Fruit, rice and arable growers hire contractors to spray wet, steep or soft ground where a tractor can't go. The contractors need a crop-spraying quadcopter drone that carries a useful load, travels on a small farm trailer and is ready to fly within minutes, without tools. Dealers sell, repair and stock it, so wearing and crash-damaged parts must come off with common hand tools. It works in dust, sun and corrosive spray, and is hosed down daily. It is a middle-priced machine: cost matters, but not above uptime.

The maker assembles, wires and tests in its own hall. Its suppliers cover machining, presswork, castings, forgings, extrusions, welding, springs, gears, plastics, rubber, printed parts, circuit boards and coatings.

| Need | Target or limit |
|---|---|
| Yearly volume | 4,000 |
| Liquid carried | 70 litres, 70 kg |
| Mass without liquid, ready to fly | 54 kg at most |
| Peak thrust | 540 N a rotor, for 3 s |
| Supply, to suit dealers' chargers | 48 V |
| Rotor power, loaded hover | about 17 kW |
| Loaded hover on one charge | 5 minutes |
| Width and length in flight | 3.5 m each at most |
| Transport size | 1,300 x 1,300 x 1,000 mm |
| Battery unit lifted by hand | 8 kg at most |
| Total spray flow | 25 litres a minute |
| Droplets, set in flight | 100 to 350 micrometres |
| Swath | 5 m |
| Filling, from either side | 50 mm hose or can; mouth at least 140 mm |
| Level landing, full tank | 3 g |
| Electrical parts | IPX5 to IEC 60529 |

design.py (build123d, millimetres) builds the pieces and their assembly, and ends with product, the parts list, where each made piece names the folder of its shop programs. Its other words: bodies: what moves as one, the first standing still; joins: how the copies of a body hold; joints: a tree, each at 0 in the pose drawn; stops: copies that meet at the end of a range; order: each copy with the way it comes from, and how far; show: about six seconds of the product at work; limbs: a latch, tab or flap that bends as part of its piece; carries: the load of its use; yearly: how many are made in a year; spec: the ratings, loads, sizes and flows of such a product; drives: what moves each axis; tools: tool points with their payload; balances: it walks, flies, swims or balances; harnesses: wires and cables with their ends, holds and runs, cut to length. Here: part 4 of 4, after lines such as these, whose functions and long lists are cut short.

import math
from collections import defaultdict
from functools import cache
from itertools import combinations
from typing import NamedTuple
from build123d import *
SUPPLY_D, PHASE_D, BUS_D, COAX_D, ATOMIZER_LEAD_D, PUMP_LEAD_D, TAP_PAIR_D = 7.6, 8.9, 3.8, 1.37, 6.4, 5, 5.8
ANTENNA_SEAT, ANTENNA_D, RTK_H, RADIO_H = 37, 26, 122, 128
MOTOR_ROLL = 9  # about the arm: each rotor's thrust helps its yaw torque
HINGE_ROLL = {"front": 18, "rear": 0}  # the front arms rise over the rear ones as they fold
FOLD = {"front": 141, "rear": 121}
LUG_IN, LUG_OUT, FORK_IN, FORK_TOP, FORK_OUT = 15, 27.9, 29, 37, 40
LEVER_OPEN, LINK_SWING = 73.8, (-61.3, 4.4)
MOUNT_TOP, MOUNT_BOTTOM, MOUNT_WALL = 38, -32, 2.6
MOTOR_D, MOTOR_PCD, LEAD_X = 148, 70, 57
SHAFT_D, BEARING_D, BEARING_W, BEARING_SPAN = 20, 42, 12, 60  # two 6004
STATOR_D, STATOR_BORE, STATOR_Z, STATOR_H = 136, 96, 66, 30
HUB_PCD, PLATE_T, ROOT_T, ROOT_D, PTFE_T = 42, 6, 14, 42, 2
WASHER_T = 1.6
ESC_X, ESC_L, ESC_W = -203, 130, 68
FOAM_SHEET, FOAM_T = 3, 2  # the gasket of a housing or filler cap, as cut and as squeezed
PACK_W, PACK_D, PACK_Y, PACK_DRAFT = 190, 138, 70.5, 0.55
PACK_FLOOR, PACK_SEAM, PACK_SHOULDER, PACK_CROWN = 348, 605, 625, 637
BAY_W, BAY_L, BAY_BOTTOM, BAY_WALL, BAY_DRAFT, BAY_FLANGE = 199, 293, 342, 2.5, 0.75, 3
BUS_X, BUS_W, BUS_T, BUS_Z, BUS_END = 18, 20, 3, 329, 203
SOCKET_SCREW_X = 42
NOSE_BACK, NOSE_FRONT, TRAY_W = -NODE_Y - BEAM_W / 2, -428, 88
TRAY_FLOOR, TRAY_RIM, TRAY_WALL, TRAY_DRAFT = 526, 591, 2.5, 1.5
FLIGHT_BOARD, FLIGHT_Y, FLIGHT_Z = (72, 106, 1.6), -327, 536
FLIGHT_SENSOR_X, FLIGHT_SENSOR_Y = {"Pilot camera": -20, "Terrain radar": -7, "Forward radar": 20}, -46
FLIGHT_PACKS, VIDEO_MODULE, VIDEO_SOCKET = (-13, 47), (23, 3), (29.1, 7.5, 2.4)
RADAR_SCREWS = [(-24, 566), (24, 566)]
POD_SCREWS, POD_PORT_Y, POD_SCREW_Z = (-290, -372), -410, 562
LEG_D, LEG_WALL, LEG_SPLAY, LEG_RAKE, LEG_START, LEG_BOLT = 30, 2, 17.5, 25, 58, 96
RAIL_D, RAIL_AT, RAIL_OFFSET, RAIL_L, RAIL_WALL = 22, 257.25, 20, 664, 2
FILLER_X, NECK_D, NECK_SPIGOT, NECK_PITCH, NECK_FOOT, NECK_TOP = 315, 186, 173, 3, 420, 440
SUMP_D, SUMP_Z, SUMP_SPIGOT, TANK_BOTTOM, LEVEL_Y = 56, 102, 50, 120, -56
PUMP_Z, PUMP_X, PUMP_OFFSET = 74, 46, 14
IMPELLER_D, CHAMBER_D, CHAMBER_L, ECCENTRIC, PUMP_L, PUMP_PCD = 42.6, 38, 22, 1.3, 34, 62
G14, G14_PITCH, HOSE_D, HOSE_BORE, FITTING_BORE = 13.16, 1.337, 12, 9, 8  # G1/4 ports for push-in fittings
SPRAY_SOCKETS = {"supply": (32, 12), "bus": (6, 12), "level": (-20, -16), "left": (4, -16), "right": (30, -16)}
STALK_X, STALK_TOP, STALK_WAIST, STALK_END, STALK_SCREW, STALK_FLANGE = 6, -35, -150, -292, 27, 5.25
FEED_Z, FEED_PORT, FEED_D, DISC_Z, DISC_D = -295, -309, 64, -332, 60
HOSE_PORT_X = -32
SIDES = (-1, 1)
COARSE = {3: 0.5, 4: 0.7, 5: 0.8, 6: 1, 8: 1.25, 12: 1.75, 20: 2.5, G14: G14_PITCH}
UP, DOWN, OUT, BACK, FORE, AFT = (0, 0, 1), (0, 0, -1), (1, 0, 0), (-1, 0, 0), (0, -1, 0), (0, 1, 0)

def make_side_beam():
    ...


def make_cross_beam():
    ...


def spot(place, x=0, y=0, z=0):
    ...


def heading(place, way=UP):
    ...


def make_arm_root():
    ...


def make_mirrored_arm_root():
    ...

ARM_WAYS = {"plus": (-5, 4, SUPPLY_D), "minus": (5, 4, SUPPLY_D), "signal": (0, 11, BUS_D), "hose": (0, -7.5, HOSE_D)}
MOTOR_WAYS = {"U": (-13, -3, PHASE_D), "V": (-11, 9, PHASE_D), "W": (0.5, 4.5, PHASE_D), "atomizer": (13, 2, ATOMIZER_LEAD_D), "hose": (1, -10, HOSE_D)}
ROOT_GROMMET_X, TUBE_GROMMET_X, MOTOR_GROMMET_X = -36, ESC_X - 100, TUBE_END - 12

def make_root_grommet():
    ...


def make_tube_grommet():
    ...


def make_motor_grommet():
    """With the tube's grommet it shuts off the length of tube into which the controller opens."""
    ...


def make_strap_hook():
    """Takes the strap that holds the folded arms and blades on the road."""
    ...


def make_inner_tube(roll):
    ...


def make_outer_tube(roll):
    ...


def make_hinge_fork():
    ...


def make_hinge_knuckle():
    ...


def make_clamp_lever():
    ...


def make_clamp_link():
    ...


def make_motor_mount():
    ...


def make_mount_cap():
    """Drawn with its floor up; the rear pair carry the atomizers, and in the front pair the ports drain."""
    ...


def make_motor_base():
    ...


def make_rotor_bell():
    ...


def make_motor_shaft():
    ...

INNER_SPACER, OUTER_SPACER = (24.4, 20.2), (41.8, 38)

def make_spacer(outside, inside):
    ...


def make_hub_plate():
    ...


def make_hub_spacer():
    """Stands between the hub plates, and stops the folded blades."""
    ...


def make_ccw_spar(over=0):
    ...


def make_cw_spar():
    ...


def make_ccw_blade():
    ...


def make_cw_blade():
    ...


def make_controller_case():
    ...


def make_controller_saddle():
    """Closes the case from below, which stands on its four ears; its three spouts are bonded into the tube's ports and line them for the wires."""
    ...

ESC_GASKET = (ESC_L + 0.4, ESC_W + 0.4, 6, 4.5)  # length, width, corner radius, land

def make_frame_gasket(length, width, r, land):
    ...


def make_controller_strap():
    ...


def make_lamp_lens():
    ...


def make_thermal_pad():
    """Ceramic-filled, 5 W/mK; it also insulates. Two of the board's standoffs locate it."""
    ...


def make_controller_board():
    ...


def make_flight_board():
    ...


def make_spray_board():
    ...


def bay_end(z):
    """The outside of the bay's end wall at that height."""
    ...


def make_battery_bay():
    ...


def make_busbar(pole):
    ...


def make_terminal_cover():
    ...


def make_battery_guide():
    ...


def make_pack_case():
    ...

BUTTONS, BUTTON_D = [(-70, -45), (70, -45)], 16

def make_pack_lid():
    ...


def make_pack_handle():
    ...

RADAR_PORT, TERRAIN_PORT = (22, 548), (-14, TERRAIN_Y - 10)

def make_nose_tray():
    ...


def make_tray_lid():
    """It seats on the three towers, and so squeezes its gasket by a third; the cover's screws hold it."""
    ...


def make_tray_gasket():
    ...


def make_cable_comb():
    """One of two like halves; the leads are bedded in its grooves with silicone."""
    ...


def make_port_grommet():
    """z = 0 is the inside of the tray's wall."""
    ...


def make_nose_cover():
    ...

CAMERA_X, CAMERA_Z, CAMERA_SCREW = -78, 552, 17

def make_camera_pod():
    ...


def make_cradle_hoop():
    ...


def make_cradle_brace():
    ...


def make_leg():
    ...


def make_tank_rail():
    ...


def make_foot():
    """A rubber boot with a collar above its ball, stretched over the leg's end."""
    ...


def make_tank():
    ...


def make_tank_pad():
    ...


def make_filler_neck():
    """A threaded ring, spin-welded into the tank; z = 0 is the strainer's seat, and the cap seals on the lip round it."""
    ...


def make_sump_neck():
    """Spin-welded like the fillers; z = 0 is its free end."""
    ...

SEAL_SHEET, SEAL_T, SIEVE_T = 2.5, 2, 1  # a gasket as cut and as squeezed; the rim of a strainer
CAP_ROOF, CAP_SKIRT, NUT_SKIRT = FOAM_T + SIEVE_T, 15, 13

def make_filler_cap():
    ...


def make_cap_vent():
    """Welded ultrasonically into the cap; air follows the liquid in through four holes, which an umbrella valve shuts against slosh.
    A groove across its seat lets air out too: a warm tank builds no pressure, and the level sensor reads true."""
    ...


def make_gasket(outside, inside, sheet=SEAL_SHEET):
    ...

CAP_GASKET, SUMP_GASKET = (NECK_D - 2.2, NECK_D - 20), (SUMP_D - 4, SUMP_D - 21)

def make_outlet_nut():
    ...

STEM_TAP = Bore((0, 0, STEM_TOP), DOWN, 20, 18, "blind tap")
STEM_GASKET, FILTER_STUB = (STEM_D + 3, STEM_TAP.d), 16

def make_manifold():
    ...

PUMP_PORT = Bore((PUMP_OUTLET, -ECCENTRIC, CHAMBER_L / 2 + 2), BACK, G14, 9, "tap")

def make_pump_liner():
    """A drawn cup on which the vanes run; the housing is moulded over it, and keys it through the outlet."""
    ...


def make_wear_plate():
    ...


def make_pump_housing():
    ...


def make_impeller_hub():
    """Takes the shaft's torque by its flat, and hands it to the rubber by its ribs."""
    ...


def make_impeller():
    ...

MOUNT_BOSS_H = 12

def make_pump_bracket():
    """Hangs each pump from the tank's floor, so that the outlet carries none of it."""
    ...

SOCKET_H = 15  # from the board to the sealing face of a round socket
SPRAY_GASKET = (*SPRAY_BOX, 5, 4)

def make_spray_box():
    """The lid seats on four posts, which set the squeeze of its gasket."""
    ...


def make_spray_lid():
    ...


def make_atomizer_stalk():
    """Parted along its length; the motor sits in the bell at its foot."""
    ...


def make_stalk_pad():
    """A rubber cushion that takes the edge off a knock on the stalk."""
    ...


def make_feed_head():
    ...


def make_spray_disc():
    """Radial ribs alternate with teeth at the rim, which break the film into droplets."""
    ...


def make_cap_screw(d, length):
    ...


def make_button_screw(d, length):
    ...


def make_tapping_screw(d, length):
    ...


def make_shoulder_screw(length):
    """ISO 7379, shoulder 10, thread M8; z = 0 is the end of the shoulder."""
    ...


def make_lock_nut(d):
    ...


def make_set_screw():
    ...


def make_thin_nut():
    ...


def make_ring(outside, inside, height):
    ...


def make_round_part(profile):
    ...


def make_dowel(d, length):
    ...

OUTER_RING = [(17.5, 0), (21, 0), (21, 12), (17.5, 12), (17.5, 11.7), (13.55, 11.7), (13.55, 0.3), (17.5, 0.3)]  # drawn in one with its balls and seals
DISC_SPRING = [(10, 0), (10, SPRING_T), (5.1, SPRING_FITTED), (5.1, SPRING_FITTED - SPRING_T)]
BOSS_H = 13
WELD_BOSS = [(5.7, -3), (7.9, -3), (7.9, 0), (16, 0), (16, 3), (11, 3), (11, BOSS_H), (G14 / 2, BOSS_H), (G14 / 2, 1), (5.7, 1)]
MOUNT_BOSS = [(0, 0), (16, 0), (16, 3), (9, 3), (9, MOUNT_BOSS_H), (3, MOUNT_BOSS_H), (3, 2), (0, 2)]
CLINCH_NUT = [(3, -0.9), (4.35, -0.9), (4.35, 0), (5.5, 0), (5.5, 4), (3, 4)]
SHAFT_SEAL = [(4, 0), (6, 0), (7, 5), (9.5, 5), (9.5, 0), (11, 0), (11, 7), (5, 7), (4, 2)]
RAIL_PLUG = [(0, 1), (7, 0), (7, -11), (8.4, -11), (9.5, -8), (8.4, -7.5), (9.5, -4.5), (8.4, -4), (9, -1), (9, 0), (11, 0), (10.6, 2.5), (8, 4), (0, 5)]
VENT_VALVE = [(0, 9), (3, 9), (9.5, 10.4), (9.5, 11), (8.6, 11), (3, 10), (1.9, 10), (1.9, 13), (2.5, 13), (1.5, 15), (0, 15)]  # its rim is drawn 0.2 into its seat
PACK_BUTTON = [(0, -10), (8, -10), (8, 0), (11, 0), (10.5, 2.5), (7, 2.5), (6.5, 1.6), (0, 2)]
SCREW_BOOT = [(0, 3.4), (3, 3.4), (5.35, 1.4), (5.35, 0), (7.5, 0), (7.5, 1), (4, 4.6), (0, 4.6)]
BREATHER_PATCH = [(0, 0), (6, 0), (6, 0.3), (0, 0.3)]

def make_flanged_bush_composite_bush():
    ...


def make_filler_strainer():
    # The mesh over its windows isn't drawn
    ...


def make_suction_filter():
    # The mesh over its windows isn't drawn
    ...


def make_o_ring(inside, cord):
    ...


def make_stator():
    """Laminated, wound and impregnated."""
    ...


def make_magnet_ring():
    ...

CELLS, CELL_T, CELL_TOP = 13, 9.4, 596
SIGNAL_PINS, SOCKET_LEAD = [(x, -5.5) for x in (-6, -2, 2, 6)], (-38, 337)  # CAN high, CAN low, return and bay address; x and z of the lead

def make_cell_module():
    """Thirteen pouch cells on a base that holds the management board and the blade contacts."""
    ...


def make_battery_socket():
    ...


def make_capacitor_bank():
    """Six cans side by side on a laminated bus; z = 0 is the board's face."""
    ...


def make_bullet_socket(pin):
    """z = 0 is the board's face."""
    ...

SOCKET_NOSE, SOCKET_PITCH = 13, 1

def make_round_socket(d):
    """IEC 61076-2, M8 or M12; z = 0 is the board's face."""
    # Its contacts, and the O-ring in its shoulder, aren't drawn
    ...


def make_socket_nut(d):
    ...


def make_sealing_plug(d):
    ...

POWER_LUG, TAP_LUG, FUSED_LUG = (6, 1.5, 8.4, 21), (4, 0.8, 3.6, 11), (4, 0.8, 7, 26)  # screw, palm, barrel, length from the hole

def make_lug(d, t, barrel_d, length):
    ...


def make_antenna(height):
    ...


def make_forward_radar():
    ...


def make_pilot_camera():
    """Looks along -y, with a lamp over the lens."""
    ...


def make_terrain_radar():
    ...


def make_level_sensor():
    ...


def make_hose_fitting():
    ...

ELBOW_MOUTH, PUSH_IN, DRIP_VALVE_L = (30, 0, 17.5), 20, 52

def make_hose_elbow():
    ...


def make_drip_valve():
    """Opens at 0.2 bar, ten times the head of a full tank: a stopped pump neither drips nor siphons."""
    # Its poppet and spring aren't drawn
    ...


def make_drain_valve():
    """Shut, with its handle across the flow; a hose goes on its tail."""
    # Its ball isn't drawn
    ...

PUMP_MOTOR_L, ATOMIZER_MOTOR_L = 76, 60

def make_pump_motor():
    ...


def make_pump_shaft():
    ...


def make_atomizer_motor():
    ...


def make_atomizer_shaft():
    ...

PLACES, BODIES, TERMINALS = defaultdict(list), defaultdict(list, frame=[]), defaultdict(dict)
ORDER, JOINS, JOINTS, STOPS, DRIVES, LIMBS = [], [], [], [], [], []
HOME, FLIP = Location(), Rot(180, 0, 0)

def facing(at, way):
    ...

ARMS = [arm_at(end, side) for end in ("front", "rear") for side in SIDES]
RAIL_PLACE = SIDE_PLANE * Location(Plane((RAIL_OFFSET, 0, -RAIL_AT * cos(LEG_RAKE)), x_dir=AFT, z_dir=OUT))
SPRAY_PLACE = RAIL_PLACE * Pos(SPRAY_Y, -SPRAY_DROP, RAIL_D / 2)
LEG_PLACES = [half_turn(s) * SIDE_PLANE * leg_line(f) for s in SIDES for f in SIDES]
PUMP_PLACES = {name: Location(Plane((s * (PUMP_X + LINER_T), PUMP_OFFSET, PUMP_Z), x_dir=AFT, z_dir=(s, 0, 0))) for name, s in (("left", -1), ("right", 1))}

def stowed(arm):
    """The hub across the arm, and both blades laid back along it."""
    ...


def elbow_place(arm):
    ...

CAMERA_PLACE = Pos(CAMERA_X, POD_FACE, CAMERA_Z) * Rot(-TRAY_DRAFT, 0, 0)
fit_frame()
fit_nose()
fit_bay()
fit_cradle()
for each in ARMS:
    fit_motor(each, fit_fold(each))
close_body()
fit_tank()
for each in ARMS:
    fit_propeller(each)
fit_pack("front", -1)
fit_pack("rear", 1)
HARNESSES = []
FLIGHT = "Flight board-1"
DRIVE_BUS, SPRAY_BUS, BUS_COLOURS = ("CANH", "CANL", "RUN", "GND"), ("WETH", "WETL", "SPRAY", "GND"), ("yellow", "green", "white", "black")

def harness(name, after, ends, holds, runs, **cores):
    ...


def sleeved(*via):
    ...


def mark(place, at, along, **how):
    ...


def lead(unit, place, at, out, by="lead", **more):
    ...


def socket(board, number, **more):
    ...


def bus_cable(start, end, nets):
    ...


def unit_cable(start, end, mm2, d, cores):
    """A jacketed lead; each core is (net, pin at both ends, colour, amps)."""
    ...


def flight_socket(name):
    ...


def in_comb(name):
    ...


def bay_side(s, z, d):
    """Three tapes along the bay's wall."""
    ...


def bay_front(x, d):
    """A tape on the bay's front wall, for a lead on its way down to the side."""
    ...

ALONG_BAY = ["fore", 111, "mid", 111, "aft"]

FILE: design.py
def grommets(k, arm, name, **more):
    """The holes that a lead has in the arm's three grommets."""
    seats = (("root", arm.root, ROOT_GROMMET_X, ARM_WAYS), ("tube", arm.motor, TUBE_GROMMET_X, ARM_WAYS), ("motor", arm.motor, MOTOR_GROMMET_X, MOTOR_WAYS))
    return {f"{seat} {name}": mark(place, (x, *ways[name][:2]), OUT, by=f"{seat.title()} grommet-{k}", **(more if seat != "root" else {})) for seat, place, x, ways in seats if name in ways}


LUG_LEADS = {"front left": (103, 64), "front right": (71, 98), "rear left": (97, 64), "rear right": (72, 92)}

def wire_arm(k, arm):
    s, front, saddle, shut = arm.side, arm.end == "front", f"Controller gasket-{k}", f"@{arm.name} controller"
    ends, holds, runs = {"signal": socket(f"Controller board-{k}", 6), "flight": flight_socket(arm.name)}, {"comb": in_comb(arm.name)}, []
    for pole, length in zip(("plus", "minus"), LUG_LEADS[arm.name]):
        ends |= {pole: {**TERMINALS[arm.name][pole], "amps": 120, "mm2": 16}, f"{pole} plug": {**TERMINALS[arm.name][f"{pole} plug"], "amps": 150, "mm2": 16, "keyed": "by size"}}
        runs.append([pole, length, f"root {pole}"])
    if front:
        runs.append(["flight", 80, "comb", 155, (s * 22, -184, 594), (s * 52, -170, 584), "root signal"])
    else:
        holds |= bay_front(s * 54, BUS_D) | bay_side(s, 480, BUS_D)
        runs.append(["flight", 80, "comb", 145, (s * 24, -184, 595), (s * 42, -156, 575), "front", 115, (s * 82, -150, 492), *ALONG_BAY,
                     182, (s * 99, 145, 488), (s * 82, 158, 508), (s * 62, 160, 545), "root signal"])
    # The slack for plugging in is drawn back through the grommets once the controller is down
    for name, end, length in (("plus", "plus plug", 97), ("minus", "minus plug", 97), ("signal", "signal", 85)):
        holds |= grommets(k, arm, name, after=shut)
        runs += [[f"root {name}", 41, "inner"], ["outer", 41, f"tube {name}", length, end]]
    holds |= {"inner": mark(arm.root, (ROOT_GROMMET_X + 40, 0, 6), OUT), "outer": mark(arm.motor, (TUBE_GROMMET_X - 40, 0, 6), OUT, body=f"{arm.name} arm")}
    runs.append(sleeved("inner", 587, spot(arm.fold, 0, 0, 7), "outer"))
    harness(f"{arm.name} arm", saddle, ends, holds, runs, cables=bus_cable("flight", "signal", [f"RUN{k}>RUN" if net == "RUN" else net for net in DRIVE_BUS]),
            wires=[["+48V", "plus.1", "plus plug.1", "16 mm2 silicone red", 98], ["GND", "minus.1", "minus plug.1", "16 mm2 silicone black", 98]])

    for phase, y, length in (("U", -10, 148), ("V", 0, 127), ("W", 10, 114)):
        ends = {"plug": {**TERMINALS[arm.name][f"{phase} plug"], "amps": 200, "mm2": 25, "keyed": "by length"}, "stator": lead(f"Stator-{k}", arm.motor, (LEAD_X, y, STATOR_Z - 4), DOWN)}
        runs = [["plug", length, f"motor {phase}"], sleeved(f"motor {phase}", 185, spot(arm.motor, 25, y, 2), spot(arm.motor, LEAD_X, y, 32), "stator")]
        harness(f"{arm.name} phase {phase}", saddle, ends, grommets(k, arm, phase, after=shut), runs, wires=[[phase, "plug.1", "stator.1", "25 mm2 silicone black", 150]])


def wire_atomizer(k, arm):
    s, leg, shut, late = arm.side, 1 if arm.side < 0 else 4, f"@{arm.name} controller", "Tank rail-2"
    ends = {"socket": socket(f"Controller board-{k + 2}", 7, fitted_in_place=True), "motor": lead(f"Atomizer motor-{k}", arm.motor, (STALK_X, 0, STALK_END + ATOMIZER_MOTOR_L), UP)}
    run = ["socket", 95, "motor atomizer", 310, spot(arm.motor, -12, 12, -10), spot(arm.motor, STALK_X, 0, -45), "motor"]
    cores = [("AUX", 3, "red", 4.2), ("AUX", 6, "brown", 4.2), ("GND", 2, "black", 4.2), ("GND", 5, "blue", 4.2), ("PWM", 1, "white", 0.01), ("TACHO", 4, "yellow", 0.01)]
    harness(f"{arm.name} atomizer", f"Controller gasket-{k + 2}", ends, grommets(k + 2, arm, "atomizer", after=shut), [run], cables=[unit_cable("socket", "motor", 0.5, ATOMIZER_LEAD_D, cores)])

    outlet = PUMP_PLACES[arm.name.split()[1]] * facing(PUMP_PORT.at, OUT)
    ends = {"pump": lead(f"Hose fitting-{k}", outlet, (0, 0, 26), UP, "fitting", after=late),
            "atomizer": lead(f"Drip valve-{k}", elbow_place(arm) * facing(ELBOW_MOUTH, OUT), (0, 0, DRIP_VALVE_L), UP, "fitting", after=late)}
    holds = {name: mark(LEG_PLACES[leg - 1], (x, s * (LEG_D + HOSE_D) / 2, 0), BACK, tie=f"Leg-{leg}", after=late) for name, x in (("shin", 330), ("knee", 200))}
    run = ["pump", 445, (s * 95, 220, 78), (s * 190, 350, 130), "shin", 132, "knee", 385, (s * 110, 262, 470), (s * 55, 215, 488), (s * 42, 172, 515),
           "root hose", 671, spot(arm.fold, 0, 0, -7), "tube hose", 229, spot(arm.motor, ESC_X, 0, -15), "motor hose", 255, spot(arm.motor, HOSE_PORT_X - 2, 0, -34), spot(arm.motor, HOSE_PORT_X + 2, 0, -70), "atomizer"]
    harness(f"{arm.name} hose", f"Controller gasket-{k + 2}", ends, holds | grommets(k + 2, arm, "hose"), [run], cables=[{"kind": f"black PU hose {HOSE_D}x{HOSE_BORE}", "d": HOSE_D, "from": "pump", "to": "atomizer"}])


def supply_wires(amps, plus, minus):
    return [["+48V", "plus.1", f"supply.{plus}", "AWG16 silicone red", amps], ["GND", "minus.1", f"supply.{minus}", "AWG16 silicone black", amps]]


def wire_nose():
    harness("flight supply", "@battery bay", {**TERMINALS["flight"], "supply": socket(FLIGHT, 1)}, {"pair": mark(HOME, (0, -166, 562), (0, -0.5, 1)), "comb": in_comb("supply")},
            [["plus", 42, "pair"], ["minus", 37, "pair"], ["pair", 85, "comb", 58, "supply"]], wires=supply_wires(0.4, 2, 1))
    radar = (("+12V", 1, "red"), ("SENSEH", 2, "yellow"), ("SENSEL", 3, "green"), ("GND", 5, "black"))
    camera = (("+12V", 1, "red"), ("USB_P", 3, "green"), ("USB_N", 4, "white"), ("GND", 6, "black"))
    sensors = [(lead("Pilot camera-1", CAMERA_PLACE, (0, 0, 0), AFT), [160, (-64, -432, 560), (-42, POD_PORT_Y, POD_SCREW_Z), (-22, -392, 566)], camera, 0.25),
               (lead("Terrain radar-1", HOME, (*TERRAIN_PORT, TRAY_FLOOR), UP), [115, (-14, -408, 570), (-12, -382, 576)], radar, 0.13),
               (lead("Forward radar-1", HOME, (RADAR_PORT[0], NOSE_FRONT, RADAR_PORT[1]), AFT), [69, (21, -390, 562)], radar, 0.5)]
    for number, (name, (end, way, cores, amps)) in enumerate(zip(FLIGHT_SENSOR_X, sensors), 7):
        cable = unit_cable("sensor", "board", 0.14, BUS_D, [(*core, amps if core[0] in ("+12V", "GND") else 0.05) for core in cores])  # two twisted pairs
        plug = socket(FLIGHT, number, fitted_in_place=True, keyed="the radars share one bus; the camera's plug is wider")
        harness(name.lower(), "@nose", {"sensor": end, "board": plug}, {}, [["sensor", *way, "board"]], cables=[cable])
    for arm, inside in zip(ARMS, (135, 120, 100, 105)):
        s, front, name = arm.side, arm.end == "front", f"{arm.name} antenna"
        unit = f"{'RTK' if front else 'Radio'} antenna-{(s + 3) // 2}"
        ends = {"board": socket(FLIGHT, 12 + s + (not front), exit=AFT, keyed="by length"), "antenna": lead(unit, arm.root, (1 - ANTENNA_D / 2, 0, ANTENNA_SEAT + 4), BACK)}
        if arm.name == "rear right":  # the Wi-Fi module has a socket of its own
            ends["board"] = lead(FLIGHT, Pos(0, FLIGHT_Y, FLIGHT_Z + FLIGHT_BOARD[2]), VIDEO_SOCKET, UP, "U.FL", exit=AFT, keyed="by length")
        holds = {"comb": in_comb(name), **({} if front else bay_front(s * 62, COAX_D) | bay_side(s, 486, COAX_D))}
        way = [130, (s * 32, -205, 590), (s * 52, -190, 594), (s * 85, -198, 594)] if front else [
            145, (s * 34, -184, 593), (s * 49, -157, 576), "front", 103, (s * 86, -148, 498), *ALONG_BAY, 190, (s * 97, 148, 488), (s * 86, 162, 520), (s * 84, 182, 584)]
        harness(name, unit, ends, holds, [["board", inside, (s * 38, -295, 555), (s * 38, -262, 580), "comb", *way, "antenna"]], cables=[{"kind": "coax", "d": COAX_D, "from": "board", "to": "antenna"}])


def wire_spray_module():
    def over(name):
        return spot(SPRAY_PLACE, SPRAY_SOCKETS[name][0] + 26, SPRAY_SOCKETS[name][1] - 4, 106)

    def plug(name, by, **more):
        """Each is moulded onto its lead."""
        return {**TERMINALS["spray box"][name], "by": by, **more}

    late = "@right rail"
    holds = {"comb": in_comb("spray"), **bay_front(46, BUS_D), **bay_side(1, 472, BUS_D), "pair": mark(HOME, (0, 166, 492), (0.3, 0.6, -1)), "join": mark(HOME, (135, 185, 462), (1, 0.6, -0.2)),
             **{name: mark(LEG_PLACES[3], (x, 0, LEG_D / 2 + 4), OUT, tie="Leg-4", after=late) for name, x in (("hip", 152), ("knee", 190))},
             "rail": mark(RAIL_PLACE, (215, 0, RAIL_D / 2 + 4), BACK, tie="Tank rail-1", after=late)}
    runs = [["flight", 80, "comb", 150, (12, -184, 596), (34, -155, 577), "front", 130, (78, -152, 485), *ALONG_BAY, 90, "join"], ["plus", 35, "pair"], ["minus", 35, "pair"],
            sleeved("pair", 150, (50, 176, 466), "join", 134, "hip", 39, "knee", 110, "rail", 185, over("supply"), "supply"), ["rail", 205, over("bus"), "signal"]]
    ends = {**TERMINALS["spray"], "flight": flight_socket("spray"), "supply": plug("supply", "M12 power", after=late), "signal": plug("bus", "M12 5", after=late)}
    harness("spray feed", "@battery bay", ends, holds, runs, wires=supply_wires(6.7, 1, 3), cables=bus_cable("flight", "signal", SPRAY_BUS))

    ends = {"sensor": lead("Level sensor-1", HOME, (0, LEVEL_Y, TANK_BOTTOM - BOSS_H - 26), DOWN), "level": plug("level", "M8 3")}
    cables = [unit_cable("level", "sensor", 0.14, 3.2, [("+3V3", 1, "brown", 0.01), ("LEVEL", 2, "black", 0.01), ("GND", 3, "blue", 0.01)])]
    for k, (name, place) in enumerate(PUMP_PLACES.items(), 1):
        ends |= {f"{name} pump": lead(f"Pump motor-{k}", place, (0, 0, PUMP_L + PUMP_MOTOR_L), UP), name: plug(name, "M12 4", keyed="by a coloured band")}
        cores = [(f"PUMP{k}", 1, "brown", 3.3), (f"PWM{k}", 2, "white", 0.01), ("GND", 3, "blue", 3.3), (f"TACHO{k}", 4, "black", 0.01)]
        cables.append(unit_cable(name, f"{name} pump", 0.5, PUMP_LEAD_D, cores))
    holds = {**{name: mark(HOME, (x, PUMP_OFFSET - off, PUMP_Z), OUT, by="tape", on=f"Pump motor-{k}") for k, (name, x, off) in enumerate((("across", -130, 26.6), ("motor", 130, 27.7)), 1)},
             "tee": mark(HOME, (42, -26, PUMP_Z - 10), OUT), "rise": mark(HOME, (215, 22, 104), (0.7, 0.4, 0.6)), "box": mark(SPRAY_PLACE, (4, -95, 72), (0, 1, 0.5))}
    runs = [["left pump", 155, (-195, -4, PUMP_Z), "across", 180, "tee"], ["sensor", 64, "tee"], ["tee", 95, "motor", 110, "rise"], ["right pump", 71, "rise"],
            {"via": ["rise", 160, "box"], "cover": "ties"}, *(["box", 103, name] for name in ("level", "left", "right"))]
    harness("pumps", late, ends, holds, runs, cables=cables)


def wire_sockets():
    """Both packs report charge, cell voltages and temperatures; the leads are potted in the sockets."""
    def potted(k, y, out):
        return lead(f"Battery socket-{k}", HOME, (SOCKET_LEAD[0], y, SOCKET_LEAD[1]), out)

    nets, x = ("WETH", "WETL", "GND"), SOCKET_LEAD[0] - 8
    ends = {"rear": potted(2, PACK_Y - 15, FORE), "front": potted(1, 15 - PACK_Y, AFT)}
    harness("pack link", "Battery socket-2", ends, {}, [["rear", 2 * PACK_Y - 28, "front"]], cables=bus_cable("rear", "front", nets))
    ends = {"socket": potted(1, -15 - PACK_Y, FORE), "flight": socket(FLIGHT, 10)}
    holds = {"comb": in_comb("packs"), **{name: mark(HOME, (x, -bay_end(z) - BUS_D / 2 - 0.3, z), UP, by="tape", on="Battery bay-1") for name, z in (("low", 395), ("high", 500))}}
    harness("pack data", "@battery bay", ends, holds, [["socket", 125, (x + 4, -135, 331), "low", 106, "high", 190, (-42, -153, 572), (-12, -180, 595), "comb", 70, "flight"]], cables=bus_cable("socket", "flight", nets))


def wire_pack(k, f):
    place = Pos(0, f * PACK_Y)
    for number, (x, y) in enumerate(BUTTONS, 2 * k - 1):
        ends = {"button": lead(f"Pack button-{number}", place, (x, y, PACK_CROWN - 10), DOWN),
                "board": lead(f"Cell module-{k}", place, (x, -y, CELL_TOP), UP, "JST GH 2", row=OUT, keyed="by length")}
        harness(f"pack button {number}", f"Cell module-{k}", ends, {}, [{"via": ["button", 125, "board"], "cover": "twisted"}],
                wires=[[net, f"button.{pin}", f"board.{pin}", f"AWG28 silicone {colour}", 0.01] for pin, (net, colour) in enumerate((("KEY", "white"), ("GND", "black")), 1)])


for number, each in enumerate(SIDES, 1):
    wire_pack(number, each)
for number, each in enumerate(ARMS, 1):
    wire_arm(number, each)
for number, each in enumerate(ARMS[2:], 1):
    wire_atomizer(number, each)
wire_nose()
wire_spray_module()
wire_sockets()


# ======================================================================= Parts list

def made(name, material, finish, **more):
    return name, {"folder": name.lower().replace(" ", "_"), "material": material, "finish": finish, **more}


def unit(name, sold_as, material, finish, grams, *threads):
    return name, {"bought": sold_as, "material": material, "finish": finish, "grams": grams, **({"threads": list(threads)} if threads else {})}


def thread(d, start, way, length, male=False, pitch=None):
    return {"male": male, "d": d, "pitch": pitch or COARSE[d], "from": start, "to": [a + length * b for a, b in zip(start, way)]}


ALLOY, DIE_CAST, NYLON = "aluminium 6061-T6", "aluminium A380", "PA6-GF30"
ANODISED, POWDER, BLACK, WHITE = "#303033 anodised aluminium", "#1e1e20 paint", "#222224 plastic", "#f1eeec plastic"
MOTOR_KIT = "frameless outrunner motor 136 x 30, 36N42P, 78 KV, 48 V 4700 W"
PUMP_MOTOR = "sealed brushless motor with driver, 48 V 160 W, 3600 rpm"
ATOMIZER_MOTOR = "sealed brushless motor with driver, 48 V 400 W, 16000 rpm"
SHOULDER_THREAD = thread(8, (0, 0, -2.8), DOWN, 10.2, True)
PORT_THREAD = thread(G14, (0, 0, 0), DOWN, 7, True)
STANDARDS = {"Cap screw": "ISO4762", "Button screw": "ISO7380", "Tapping screw": "TAPPING", "Lock nut": "ISO10511", "Washer": "ISO7089", "Clinch nut": "CLINCH",
             "Set screw": "ISO4026", "Thin nut": "ISO4035"}

PIECES = dict([
    *(made(name, ALLOY, ANODISED) for name in (
        "Side beam", "Cross beam", "Arm root", "Mirrored arm root", "Strap hook", "Front left inner tube", "Front right inner tube", "Rear inner tube",
        "Left outer tube", "Right outer tube", "Hinge fork", "Hinge knuckle", "Rotor bell", "Hub plate", "Pump bracket", "CW spar", "CCW spar")),
    *(made(name, ALLOY, POWDER) for name in ("Cradle hoop", "Cradle brace", "Leg", "Tank rail")),
    *(made(name, DIE_CAST, POWDER) for name in ("Motor mount", "Mount cap", "Motor base", "Hub spacer", "Controller case", "Nose tray")),
    *(made(name, NYLON, BLACK) for name in ("Controller saddle", "Controller strap", "Pack handle", "Tray lid", "Spray box", "Spray lid", "Atomizer stalk")),
    *(made(name, NYLON, "#3c3c3e plastic") for name in ("Battery guide", "Camera pod")),
    *(made(name, "PPS-GF40", "#4c4a4a plastic") for name in ("CW blade", "CCW blade")),
    *(made(name, "PP-GF30", BLACK) for name in ("Manifold", "Pump housing", "Feed head")),
    *(made(name, ALLOY, "aluminium") for name in ("Inner spacer", "Outer spacer")),
    made("Plus busbar", "copper", "#b3261e paint"),  # tinned, then insulated with epoxy powder but for the contact faces
    made("Minus busbar", "copper", POWDER),
    *(made(name, "FR4", "green plastic") for name in ("Controller board", "Flight board", "Spray board")),
    *(made(name, "rubber EPDM", "black rubber") for name in ("Foot", "Root grommet", "Tube grommet", "Motor grommet", "Port grommet", "Cable comb", "Stalk pad")),
    *(made(name, "rubber FKM", "black rubber") for name in ("Sump gasket", "Stem gasket", "Impeller")),
    made("Lamp lens", "PC", "#f6f4f0 plastic"),
    *(made(name, "foam", "black rubber") for name in ("Tank pad", "Controller gasket", "Spray gasket", "Tray gasket", "Cap gasket")),  # closed-cell EPDM
    made("Thermal pad", "silicone", "#8fa3b5 plastic"),
    made("Clamp lever", DIE_CAST, "#dc2018 paint"),
    made("Clamp link", "stainless steel 420", "stainless steel"),
    *(made(name, "stainless steel 316", "stainless steel") for name in ("Pump liner", "Wear plate")),
    made("Impeller hub", "PPS-GF40", BLACK),
    made("Motor shaft", "alloy steel 42CrMo4", "zinc steel"),
    *(made(name, "PA6-GF30 V0", BLACK) for name in ("Battery bay", "Terminal cover")),
    made("Pack case", "PC-ABS V0", "#48484a plastic"),
    made("Pack lid", "PC-ABS V0", "#cfd0d2 plastic"),
    made("Nose cover", "ASA", "#e21c12 plastic"),
    made("Tank", "HDPE", WHITE),
    made("Filler neck", "HDPE", WHITE, threads=[thread(NECK_D, (0, 0, -3), DOWN, CAP_SKIRT - 2.5, True, NECK_PITCH)]),
    made("Sump neck", "HDPE", WHITE, threads=[thread(SUMP_D, (0, 0, -2), DOWN, NUT_SKIRT - 1.5, True, NECK_PITCH)]),
    made("Filler cap", "PP", "#a89488 plastic", threads=[thread(NECK_D, (0, 0, -CAP_SKIRT), UP, CAP_SKIRT - 1.5, pitch=NECK_PITCH)]),
    made("Cap vent", "PP", "#f26a14 plastic"),
    made("Outlet nut", "PP-GF30", BLACK, threads=[thread(SUMP_D, (0, 0, NUT_SKIRT), DOWN, NUT_SKIRT + 0.5, pitch=NECK_PITCH)]),
    made("Spray disc", "acetal (POM)", BLACK),

    *((name, {"bought": f"{STANDARDS[kind]} {size}"}) for name in PLACES for kind, _, size in [name.rpartition(" ")] if kind in STANDARDS),
    ("Bearing outer ring", {"bought": "BEARING 6004"}),
    ("Bearing inner ring", {"bought": "BEARING 6004"}),
    ("Pump O-ring", {"bought": "ORING 45x2"}),
    ("Inlet O-ring", {"bought": "ORING 19x1.5"}),
    unit("Stator", MOTOR_KIT, "electrical steel and copper", "copper", 1050),
    unit("Magnet ring", MOTOR_KIT, "steel and NdFeB", POWDER, 480),
    unit("Retaining washer", "large washer M8, 8.4 x 24 x 2, ISO 7093", "stainless steel", "stainless steel", 6),
    *(unit(f"Dowel {d}x{length}", f"dowel pin {d} m6 x {length}, stainless A4, ISO 2338", "stainless steel 316", "stainless steel", grams)
      for d, length, grams in ((5, 12, 1.8), (5, 16, 2.5), (8, 30, 11.8))),
    unit("Dowel 8x70", "dowel pin 8 m6 x 70, hardened stainless C1, ISO 8734", "stainless steel 420", "stainless steel", 27.6),
    unit("Disc spring", "stainless disc spring 20 x 10.2 x 1.1, 1.55 free, drawn as fitted", "stainless spring steel 1.4568", "stainless steel", 2),
    unit("Hinge screw", "shoulder screw 10 x 80, M8, ISO 7379, 12.9, zinc flake", "alloy steel 12.9", "zinc steel", 63.5, SHOULDER_THREAD),
    unit("Blade screw", "shoulder screw 10 x 30, M8, ISO 7379, 12.9", "alloy steel 12.9", "blackened steel", 33, SHOULDER_THREAD),
    unit("Hinge bush", "flanged composite bush 10 x 12 x 9, flange 18", "mild steel strip with sintered bronze and PTFE lining", "tin-plated steel", 3.4),
    unit("Blade washer", "ptfe friction washer 10.2 x 34 x 2", "PTFE", "white plastic", 3.6),
    unit("Cell module", "lithium polymer battery module 13S, 48 V 20 Ah 960 Wh, with protection board, thermistors, precharge switch, CAN port and blade contacts", "pouch cells", "aluminium", 6050),
    unit("Rail plug", "ribbed end plug for 22 x 2 tube", "TPE", BLACK, 2),
    unit("Power lug", "tubular crimp lug, 16 mm2, hole 6.4", "copper", "tin-plated copper", 6),
    unit("Tap lug", "tubular crimp lug, 1.5 mm2, hole 4.4", "copper", "tin-plated copper", 1),
    unit("Fused lug", "ring terminal, hole 4.4, with in-line fuse 10 A 80 V DC, for 1.5 mm2", "copper and polyolefin", BLACK, 3),
    unit("Capacitor bank", "capacitor module, 6 x 100 uF 80 V, hybrid polymer, with solder pins", "aluminium", "aluminium", 14),
    *(unit(f"Bullet socket {pin}", f"bullet connector socket {pin} mm for boards, {amps} A, {2 * amps} A for 10 s", "copper", "gold", grams) for pin, amps, grams in ((7, 150, 5), (8, 200, 4))),
    *(unit(f"Sealing plug {d}", f"sealing plug for cable glands, {d} mm", "nylon", BLACK, grams) for d, grams in ((HOSE_D, 1.6), (ATOMIZER_LEAD_D, 0.5))),
    unit("Screw boot", "insulating cap for an M6 button head", "silicone", "black rubber", 0.4),
    unit("Breather patch", "self-adhesive oleophobic membrane vent, 12 mm, IP67", "acrylic", "white plastic", 0.05),
    *(unit(name, f"circular connector M{d} {kind}, panel, rear mount, with O-ring and board pins, IP67", "nickel-plated brass and nylon", "nickel", grams,
           thread(d, (0, 0, SOCKET_H), UP, SOCKET_NOSE, True, SOCKET_PITCH))
      for name, d, kind, grams in (("Supply socket", 12, "T, 4 pins, 63 V 12 A", 14), ("Bus socket", 12, "B, 5 pins, 60 V 4 A", 13), ("Pump socket", 12, "A, 4 pins, 250 V 4 A", 13), ("Level socket", 8, "A, 3 pins, 60 V 3 A", 7))),
    *(unit(f"Socket nut M{d}", f"panel nut M{d} x 1", "brass", "nickel", grams, thread(d, (0, 0, 0), UP, 2.8, pitch=SOCKET_PITCH)) for d, grams in ((12, 2), (8, 1.3))),
    unit("Pack button", "sealed push button 16 mm", "nylon", BLACK, 6),
    unit("Battery socket", "potted blade battery connector, 2 poles and 4 signal pins, 60 V 300 A, 500 A for 30 s", "nylon and plated copper", BLACK, 70,
         *(thread(6, (s * BUS_X, 0, BUS_Z + BUS_T), UP, 11) for s in SIDES), *(thread(4, (s * SOCKET_SCREW_X, 0, BAY_BOTTOM), DOWN, 10) for s in SIDES)),
    unit("RTK antenna", "helical GNSS antenna on a mast, M6 stud", "ASA", "#38302f plastic", 55, thread(6, (0, 0, 0), DOWN, 9, True)),
    unit("Radio antenna", "dipole radio antenna on a mast, M6 stud", "ASA", BLACK, 45, thread(6, (0, 0, 0), DOWN, 9, True)),
    unit("Forward radar", "imaging radar sensor, 1.5 to 100 m, CAN, 12 V 6 W", "PBT radome on aluminium", "#3a3a3c plastic", 480, *(thread(5, (x, NOSE_FRONT, z), FORE, 12) for x, z in RADAR_SCREWS)),
    unit("Terrain radar", "terrain radar sensor, CAN, 12 V 1.5 W", "PBT", BLACK, 70),
    unit("Pilot camera", "sealed camera module with lamp, 720p H.264 over USB, 12 V 3 W", "aluminium", "#141416 paint", 110, *(thread(4, (s * CAMERA_SCREW, 0, 0), FORE, 10) for s in SIDES)),
    unit("Level sensor", "hydrostatic level sensor G1/4, 0 to 50 mbar, 3.3 V", "stainless steel 316", "stainless steel", 45, thread(G14, (0, 0, 0), DOWN, 9, True)),
    unit("Sensor boss", "spin-weld tank boss G1/4", "HDPE", WHITE, 5, thread(G14, (0, 0, BOSS_H), DOWN, BOSS_H - 1)),
    unit("Mounting boss", "blind spin-weld tank boss with stainless insert M6", "HDPE", WHITE, 7, thread(6, (0, 0, MOUNT_BOSS_H), DOWN, MOUNT_BOSS_H - 2)),
    unit("Wide washer", "large washer M6, 6.4 x 18 x 1.6, ISO 7093", "stainless steel", "stainless steel", 2.8),
    unit("Filler strainer", "filler basket strainer 167 mm, 50 mesh", "PP", "#8a8580 plastic", 55),
    unit("Suction filter", "suction filter, 20 mesh, flange 52, M20 stub", "stainless steel 316", "stainless steel", 80, thread(STEM_TAP.d, (0, 0, -3 - SEAL_T), DOWN, FILTER_STUB - SEAL_T, True)),
    unit("Vent valve", "umbrella check valve 19 mm, for a 3.6 mm hole, 0.5 mbar", "rubber FKM", "#f26a14 plastic", 0.6),
    unit("Shaft seal", "rotary shaft seal 8 x 22 x 7, type A, fkm", "rubber FKM", "black rubber", 4),
    unit("Hose fitting", "push-in fitting G1/4, 12 mm tube, straight, 10 bar", "pom", BLACK, 16, PORT_THREAD),
    unit("Hose elbow", "push-in elbow G1/4, 12 mm tube, swivelling, 10 bar", "pom", BLACK, 24, PORT_THREAD),
    unit("Drip valve", "plug-in check valve, 12 mm stem and tube, fkm seat, opens at 0.2 bar, 10 bar", "pom", BLACK, 22),
    unit("Drain valve", "mini ball valve G1/4 male, with 10 mm hose tail, 10 bar", "stainless steel 316", "stainless steel", 70, PORT_THREAD),
    unit("Pump motor", PUMP_MOTOR, "aluminium", POWDER, 480),
    unit("Pump shaft", PUMP_MOTOR, "stainless steel 316", "stainless steel", 28),
    unit("Atomizer motor", ATOMIZER_MOTOR, "aluminium", POWDER, 240),
    unit("Atomizer shaft", ATOMIZER_MOTOR, "stainless steel 316", "stainless steel", 15, thread(4, (0, 0, DISC_Z + 1), DOWN, 8, True)),
])


def copies(name, shape):
    return [place * shape for place in PLACES[name]]


if __name__ == "__main__":
    assembly = Compound(children=[
        *copies("Side beam", make_side_beam()),  # Side beam
        *copies("Cross beam", make_cross_beam()),  # Cross beam
        *copies("Arm root", make_arm_root()),  # Arm root
        *copies("Mirrored arm root", make_mirrored_arm_root()),  # Mirrored arm root
        *copies("Strap hook", make_strap_hook()),  # Strap hook
        *copies("Front left inner tube", make_inner_tube(-HINGE_ROLL["front"])),  # Front left inner tube
        *copies("Front right inner tube", make_inner_tube(HINGE_ROLL["front"])),  # Front right inner tube
        *copies("Rear inner tube", make_inner_tube(HINGE_ROLL["rear"])),  # Rear inner tube
        *copies("Left outer tube", make_outer_tube(-MOTOR_ROLL)),  # Left outer tube
        *copies("Right outer tube", make_outer_tube(MOTOR_ROLL)),  # Right outer tube
        *copies("Hinge fork", make_hinge_fork()),  # Hinge fork
        *copies("Hinge knuckle", make_hinge_knuckle()),  # Hinge knuckle
        *copies("Rotor bell", make_rotor_bell()),  # Rotor bell
        *copies("Hub plate", make_hub_plate()),  # Hub plate
        *copies("Cradle hoop", make_cradle_hoop()),  # Cradle hoop
        *copies("Cradle brace", make_cradle_brace()),  # Cradle brace
        *copies("Leg", make_leg()),  # Leg
        *copies("Tank rail", make_tank_rail()),  # Tank rail
        *copies("Motor mount", make_motor_mount()),  # Motor mount
        *copies("Mount cap", make_mount_cap()),  # Mount cap
        *copies("Motor base", make_motor_base()),  # Motor base
        *copies("Hub spacer", make_hub_spacer()),  # Hub spacer
        *copies("Controller case", make_controller_case()),  # Controller case
        *copies("Nose tray", make_nose_tray()),  # Nose tray
        *copies("Controller saddle", make_controller_saddle()),  # Controller saddle
        *copies("Controller strap", make_controller_strap()),  # Controller strap
        *copies("Pack handle", make_pack_handle()),  # Pack handle
        *copies("Spray box", make_spray_box()),  # Spray box
        *copies("Spray lid", make_spray_lid()),  # Spray lid
        *copies("Tray lid", make_tray_lid()),  # Tray lid
        *copies("Atomizer stalk", make_atomizer_stalk()),  # Atomizer stalk
        *copies("Battery guide", make_battery_guide()),  # Battery guide
        *copies("Camera pod", make_camera_pod()),  # Camera pod
        *copies("CW blade", make_cw_blade()),  # CW blade
        *copies("CCW blade", make_ccw_blade()),  # CCW blade
        *copies("CW spar", make_cw_spar()),  # CW spar
        *copies("CCW spar", make_ccw_spar()),  # CCW spar
        *copies("Manifold", make_manifold()),  # Manifold
        *copies("Pump housing", make_pump_housing()),  # Pump housing
        *copies("Pump liner", make_pump_liner()),  # Pump liner
        *copies("Wear plate", make_wear_plate()),  # Wear plate
        *copies("Impeller hub", make_impeller_hub()),  # Impeller hub
        *copies("Pump bracket", make_pump_bracket()),  # Pump bracket
        *copies("Feed head", make_feed_head()),  # Feed head
        *copies("Inner spacer", make_spacer(*INNER_SPACER)),  # Inner spacer
        *copies("Outer spacer", make_spacer(*OUTER_SPACER)),  # Outer spacer
        *copies("Plus busbar", make_busbar("plus")),  # Plus busbar
        *copies("Minus busbar", make_busbar("minus")),  # Minus busbar
        *copies("Controller board", make_controller_board()),  # Controller board
        *copies("Flight board", make_flight_board()),  # Flight board
        *copies("Spray board", make_spray_board()),  # Spray board
        *copies("Foot", make_foot()),  # Foot
        *copies("Root grommet", make_root_grommet()),  # Root grommet
        *copies("Tube grommet", make_tube_grommet()),  # Tube grommet
        *copies("Motor grommet", make_motor_grommet()),  # Motor grommet
        *copies("Port grommet", make_port_grommet()),  # Port grommet
        *copies("Cable comb", make_cable_comb()),  # Cable comb
        *copies("Stalk pad", make_stalk_pad()),  # Stalk pad
        *copies("Tank pad", make_tank_pad()),  # Tank pad
        *copies("Controller gasket", make_frame_gasket(*ESC_GASKET)),  # Controller gasket
        *copies("Spray gasket", make_frame_gasket(*SPRAY_GASKET)),  # Spray gasket
        *copies("Tray gasket", make_tray_gasket()),  # Tray gasket
        *copies("Cap gasket", make_gasket(*CAP_GASKET, FOAM_SHEET)),  # Cap gasket
        *copies("Sump gasket", make_gasket(*SUMP_GASKET)),  # Sump gasket
        *copies("Stem gasket", make_gasket(*STEM_GASKET)),  # Stem gasket
        *copies("Impeller", make_impeller()),  # Impeller
        *copies("Lamp lens", make_lamp_lens()),  # Lamp lens
        *copies("Thermal pad", make_thermal_pad()),  # Thermal pad
        *copies("Clamp lever", make_clamp_lever()),  # Clamp lever
        *copies("Clamp link", make_clamp_link()),  # Clamp link
        *copies("Motor shaft", make_motor_shaft()),  # Motor shaft
        *copies("Battery bay", make_battery_bay()),  # Battery bay
        *copies("Terminal cover", make_terminal_cover()),  # Terminal cover
        *copies("Pack case", make_pack_case()),  # Pack case
        *copies("Pack lid", make_pack_lid()),  # Pack lid
        *copies("Nose cover", make_nose_cover()),  # Nose cover
        *copies("Tank", make_tank()),  # Tank
        *copies("Filler neck", make_filler_neck()),  # Filler neck
        *copies("Sump neck", make_sump_neck()),  # Sump neck
        *copies("Filler cap", make_filler_cap()),  # Filler cap
        *copies("Cap vent", make_cap_vent()),  # Cap vent
        *copies("Outlet nut", make_outlet_nut()),  # Outlet nut
        *copies("Spray disc", make_spray_disc()),  # Spray disc
        *copies("Cap screw M6x70", make_cap_screw(6, 70)),  # Cap screw M6x70
        *copies("Lock nut M6", make_lock_nut(6)),  # Lock nut M6
        *copies("Tapping screw 4.2x9.5", make_tapping_screw(4.2, 9.5)),  # Tapping screw 4.2x9.5
        *copies("Button screw M5x12", make_button_screw(5, 12)),  # Button screw M5x12
        *copies("Button screw M4x10", make_button_screw(4, 10)),  # Button screw M4x10
        *copies("Button screw M4x12", make_button_screw(4, 12)),  # Button screw M4x12
        *copies("Lock nut M4", make_lock_nut(4)),  # Lock nut M4
        *copies("Cap screw M3x6", make_cap_screw(3, 6)),  # Cap screw M3x6
        *copies("Cap screw M3x8", make_cap_screw(3, 8)),  # Cap screw M3x8
        *copies("Cap screw M6x16", make_cap_screw(6, 16)),  # Cap screw M6x16
        *copies("Clinch nut M6", make_round_part(CLINCH_NUT)),  # Clinch nut M6
        *copies("Button screw M6x12", make_button_screw(6, 12)),  # Button screw M6x12
        *copies("Button screw M4x6", make_button_screw(4, 6)),  # Button screw M4x6
        *copies("Cap screw M6x120", make_cap_screw(6, 120)),  # Cap screw M6x120
        *copies("Button screw M6x10", make_button_screw(6, 10)),  # Button screw M6x10
        *copies("Set screw M8x12", make_set_screw()),  # Set screw M8x12
        *copies("Thin nut M8", make_thin_nut()),  # Thin nut M8
        *copies("Washer M8", make_ring(16, 8.4, WASHER_T)),  # Washer M8
        *copies("Lock nut M8", make_lock_nut(8)),  # Lock nut M8
        *copies("Cap screw M8x20", make_cap_screw(8, 20)),  # Cap screw M8x20
        *copies("Cap screw M5x25", make_cap_screw(5, 25)),  # Cap screw M5x25
        *copies("Cap screw M4x45", make_cap_screw(4, 45)),  # Cap screw M4x45
        *copies("Button screw M5x20", make_button_screw(5, 20)),  # Button screw M5x20
        *copies("Lock nut M5", make_lock_nut(5)),  # Lock nut M5
        *copies("Tapping screw 3.5x16", make_tapping_screw(3.5, 16)),  # Tapping screw 3.5x16
        *copies("Cap screw M4x30", make_cap_screw(4, 30)),  # Cap screw M4x30
        *copies("Tapping screw 4.2x25", make_tapping_screw(4.2, 25)),  # Tapping screw 4.2x25
        *copies("Cap screw M4x50", make_cap_screw(4, 50)),  # Cap screw M4x50
        *copies("Cap screw M6x45", make_cap_screw(6, 45)),  # Cap screw M6x45
        *copies("Button screw M4x30", make_button_screw(4, 30)),  # Button screw M4x30
        *copies("Tapping screw 2.9x6.5", make_tapping_screw(2.9, 6.5)),  # Tapping screw 2.9x6.5
        *copies("Tapping screw 2.9x9.5", make_tapping_screw(2.9, 9.5)),  # Tapping screw 2.9x9.5
        *copies("Cap screw M6x55", make_cap_screw(6, 55)),  # Cap screw M6x55
        *copies("Tapping screw 4.2x16", make_tapping_screw(4.2, 16)),  # Tapping screw 4.2x16
        *copies("Bearing outer ring", make_round_part(OUTER_RING)),  # Bearing outer ring
        *copies("Bearing inner ring", make_ring(27, SHAFT_D, BEARING_W)),  # Bearing inner ring
        *copies("Pump O-ring", make_o_ring(45, 2)),  # Pump O-ring
        *copies("Inlet O-ring", make_o_ring(19, 1.5)),  # Inlet O-ring
        *copies("Stator", make_stator()),  # Stator
        *copies("Magnet ring", make_magnet_ring()),  # Magnet ring
        *copies("Retaining washer", make_ring(24, 8.4, 2)),  # Retaining washer
        *copies("Dowel 5x12", make_dowel(5, 12)),  # Dowel 5x12
        *copies("Dowel 5x16", make_dowel(5, 16)),  # Dowel 5x16
        *copies("Dowel 8x30", make_dowel(8, 30)),  # Dowel 8x30
        *copies("Dowel 8x70", make_dowel(8, 70)),  # Dowel 8x70
        *copies("Disc spring", make_round_part(DISC_SPRING)),  # Disc spring
        *copies("Hinge screw", make_shoulder_screw(2 * FORK_OUT)),  # Hinge screw
        *copies("Blade screw", make_shoulder_screw(30)),  # Blade screw
        *copies("Hinge bush", make_flanged_bush_composite_bush()),  # Hinge bush
        *copies("Blade washer", make_ring(34, 10.2, PTFE_T)),  # Blade washer
        *copies("Cell module", make_cell_module()),  # Cell module
        *copies("Rail plug", make_round_part(RAIL_PLUG)),  # Rail plug
        *copies("Power lug", make_lug(*POWER_LUG)),  # Power lug
        *copies("Tap lug", make_lug(*TAP_LUG)),  # Tap lug
        *copies("Fused lug", make_lug(*FUSED_LUG)),  # Fused lug
        *copies("Capacitor bank", make_capacitor_bank()),  # Capacitor bank
        *copies("Bullet socket 7", make_bullet_socket(7)),  # Bullet socket 7
        *copies("Bullet socket 8", make_bullet_socket(8)),  # Bullet socket 8
        *copies("Sealing plug 12", make_sealing_plug(HOSE_D)),  # Sealing plug 12
        *copies("Sealing plug 6.4", make_sealing_plug(ATOMIZER_LEAD_D)),  # Sealing plug 6.4
        *copies("Screw boot", make_round_part(SCREW_BOOT)),  # Screw boot
        *copies("Breather patch", make_round_part(BREATHER_PATCH)),  # Breather patch
        *copies("Pack button", make_round_part(PACK_BUTTON)),  # Pack button
        *copies("Battery socket", make_battery_socket()),  # Battery socket

        *copies("Supply socket", make_round_socket(12)),  # Supply socket
        *copies("Bus socket", make_round_socket(12)),  # Bus socket
        *copies("Pump socket", make_round_socket(12)),  # Pump socket
        *copies("Level socket", make_round_socket(8)),  # Level socket
        *copies("Socket nut M12", make_socket_nut(12)),  # Socket nut M12
        *copies("Socket nut M8", make_socket_nut(8)),  # Socket nut M8
        *copies("RTK antenna", make_antenna(RTK_H)),  # RTK antenna
        *copies("Radio antenna", make_antenna(RADIO_H)),  # Radio antenna
        *copies("Forward radar", make_forward_radar()),  # Forward radar
        *copies("Terrain radar", make_terrain_radar()),  # Terrain radar
        *copies("Pilot camera", make_pilot_camera()),  # Pilot camera
        *copies("Level sensor", make_level_sensor()),  # Level sensor
        *copies("Sensor boss", make_round_part(WELD_BOSS)),  # Sensor boss
        *copies("Mounting boss", make_round_part(MOUNT_BOSS)),  # Mounting boss
        *copies("Wide washer", make_ring(18, 6.4, WASHER_T)),  # Wide washer
        *copies("Filler strainer", make_filler_strainer()),  # Filler strainer
        *copies("Suction filter", make_suction_filter()),  # Suction filter
        *copies("Vent valve", make_round_part(VENT_VALVE)),  # Vent valve
        *copies("Shaft seal", make_round_part(SHAFT_SEAL)),  # Shaft seal
        *copies("Hose fitting", make_hose_fitting()),  # Hose fitting
        *copies("Hose elbow", make_hose_elbow()),  # Hose elbow
        *copies("Drip valve", make_drip_valve()),  # Drip valve
        *copies("Drain valve", make_drain_valve()),  # Drain valve
        *copies("Pump motor", make_pump_motor()),  # Pump motor
        *copies("Pump shaft", make_pump_shaft()),  # Pump shaft
        *copies("Atomizer motor", make_atomizer_motor()),  # Atomizer motor
        *copies("Atomizer shaft", make_atomizer_shaft()),  # Atomizer shaft
    ])


def running(turns):
    """Rotors, pumps and atomizers at work."""
    return {**{f"{arm.name} rotor": -arm.hand * 360 * turns for arm in ARMS}, **{d["joint"]: 360 * turns for d in DRIVES if "rotor" not in d["joint"]}}


PEAK_THRUST, PAYLOAD_KG = 540, 70  # N a rotor

product = {
    "name": "Crop-spraying quadcopter, 70 litres",
    "yearly": 4000,
    "pieces": PIECES,
    "bodies": dict(BODIES),
    "joins": JOINS,
    "joints": JOINTS,
    "stops": STOPS,
    "limbs": LIMBS,
    "drives": DRIVES,
    "tools": [{"on": "Tank-1", "at": [0, 0, 300], "payload_kg": PAYLOAD_KG}],
    "balances": True,
    "carries": [{"on": ["Tank-1"], "newtons": round(9.81 * PAYLOAD_KG)}],
    "harnesses": HARNESSES,
    "order": ORDER,
    "show": [
        {"move": running(3), "seconds": 3, "steady": True},
        {"move": {joint: angle + running(3).get(joint, 0) for arm in ARMS for joint, angle in stowed(arm).items()}, "seconds": 1},
        {"move": {f"{arm.name} clamp": LEVER_OPEN for arm in ARMS}, "seconds": 0.5},
        *({"move": {f"{arm.name} fold": angle for arm in ARMS if arm.end == end}, "seconds": seconds}
          for end, angle, seconds in (("rear", 35, 0.4), ("front", FOLD["front"], 1.2), ("rear", FOLD["rear"], 0.8))),
    ],
    "spec": {
        "grams": 54000, "volts": 48, "watts": 17000,
        "loads": [{"on": f"Motor mount-{k}", "newtons": PEAK_THRUST, "way": heading(arm.motor), "at": spot(arm.motor, 0, 0, MOUNT_TOP)} for k, arm in enumerate(ARMS, 1)],
        "flows": [{"of": "water", "bar": 1, "in": (0, 0, SUMP_Z + 5), "out": spot(arm.motor, STALK_X + 8, 0, DISC_Z + 11), "bore": 4} for arm in ARMS[2:]],
    },
}
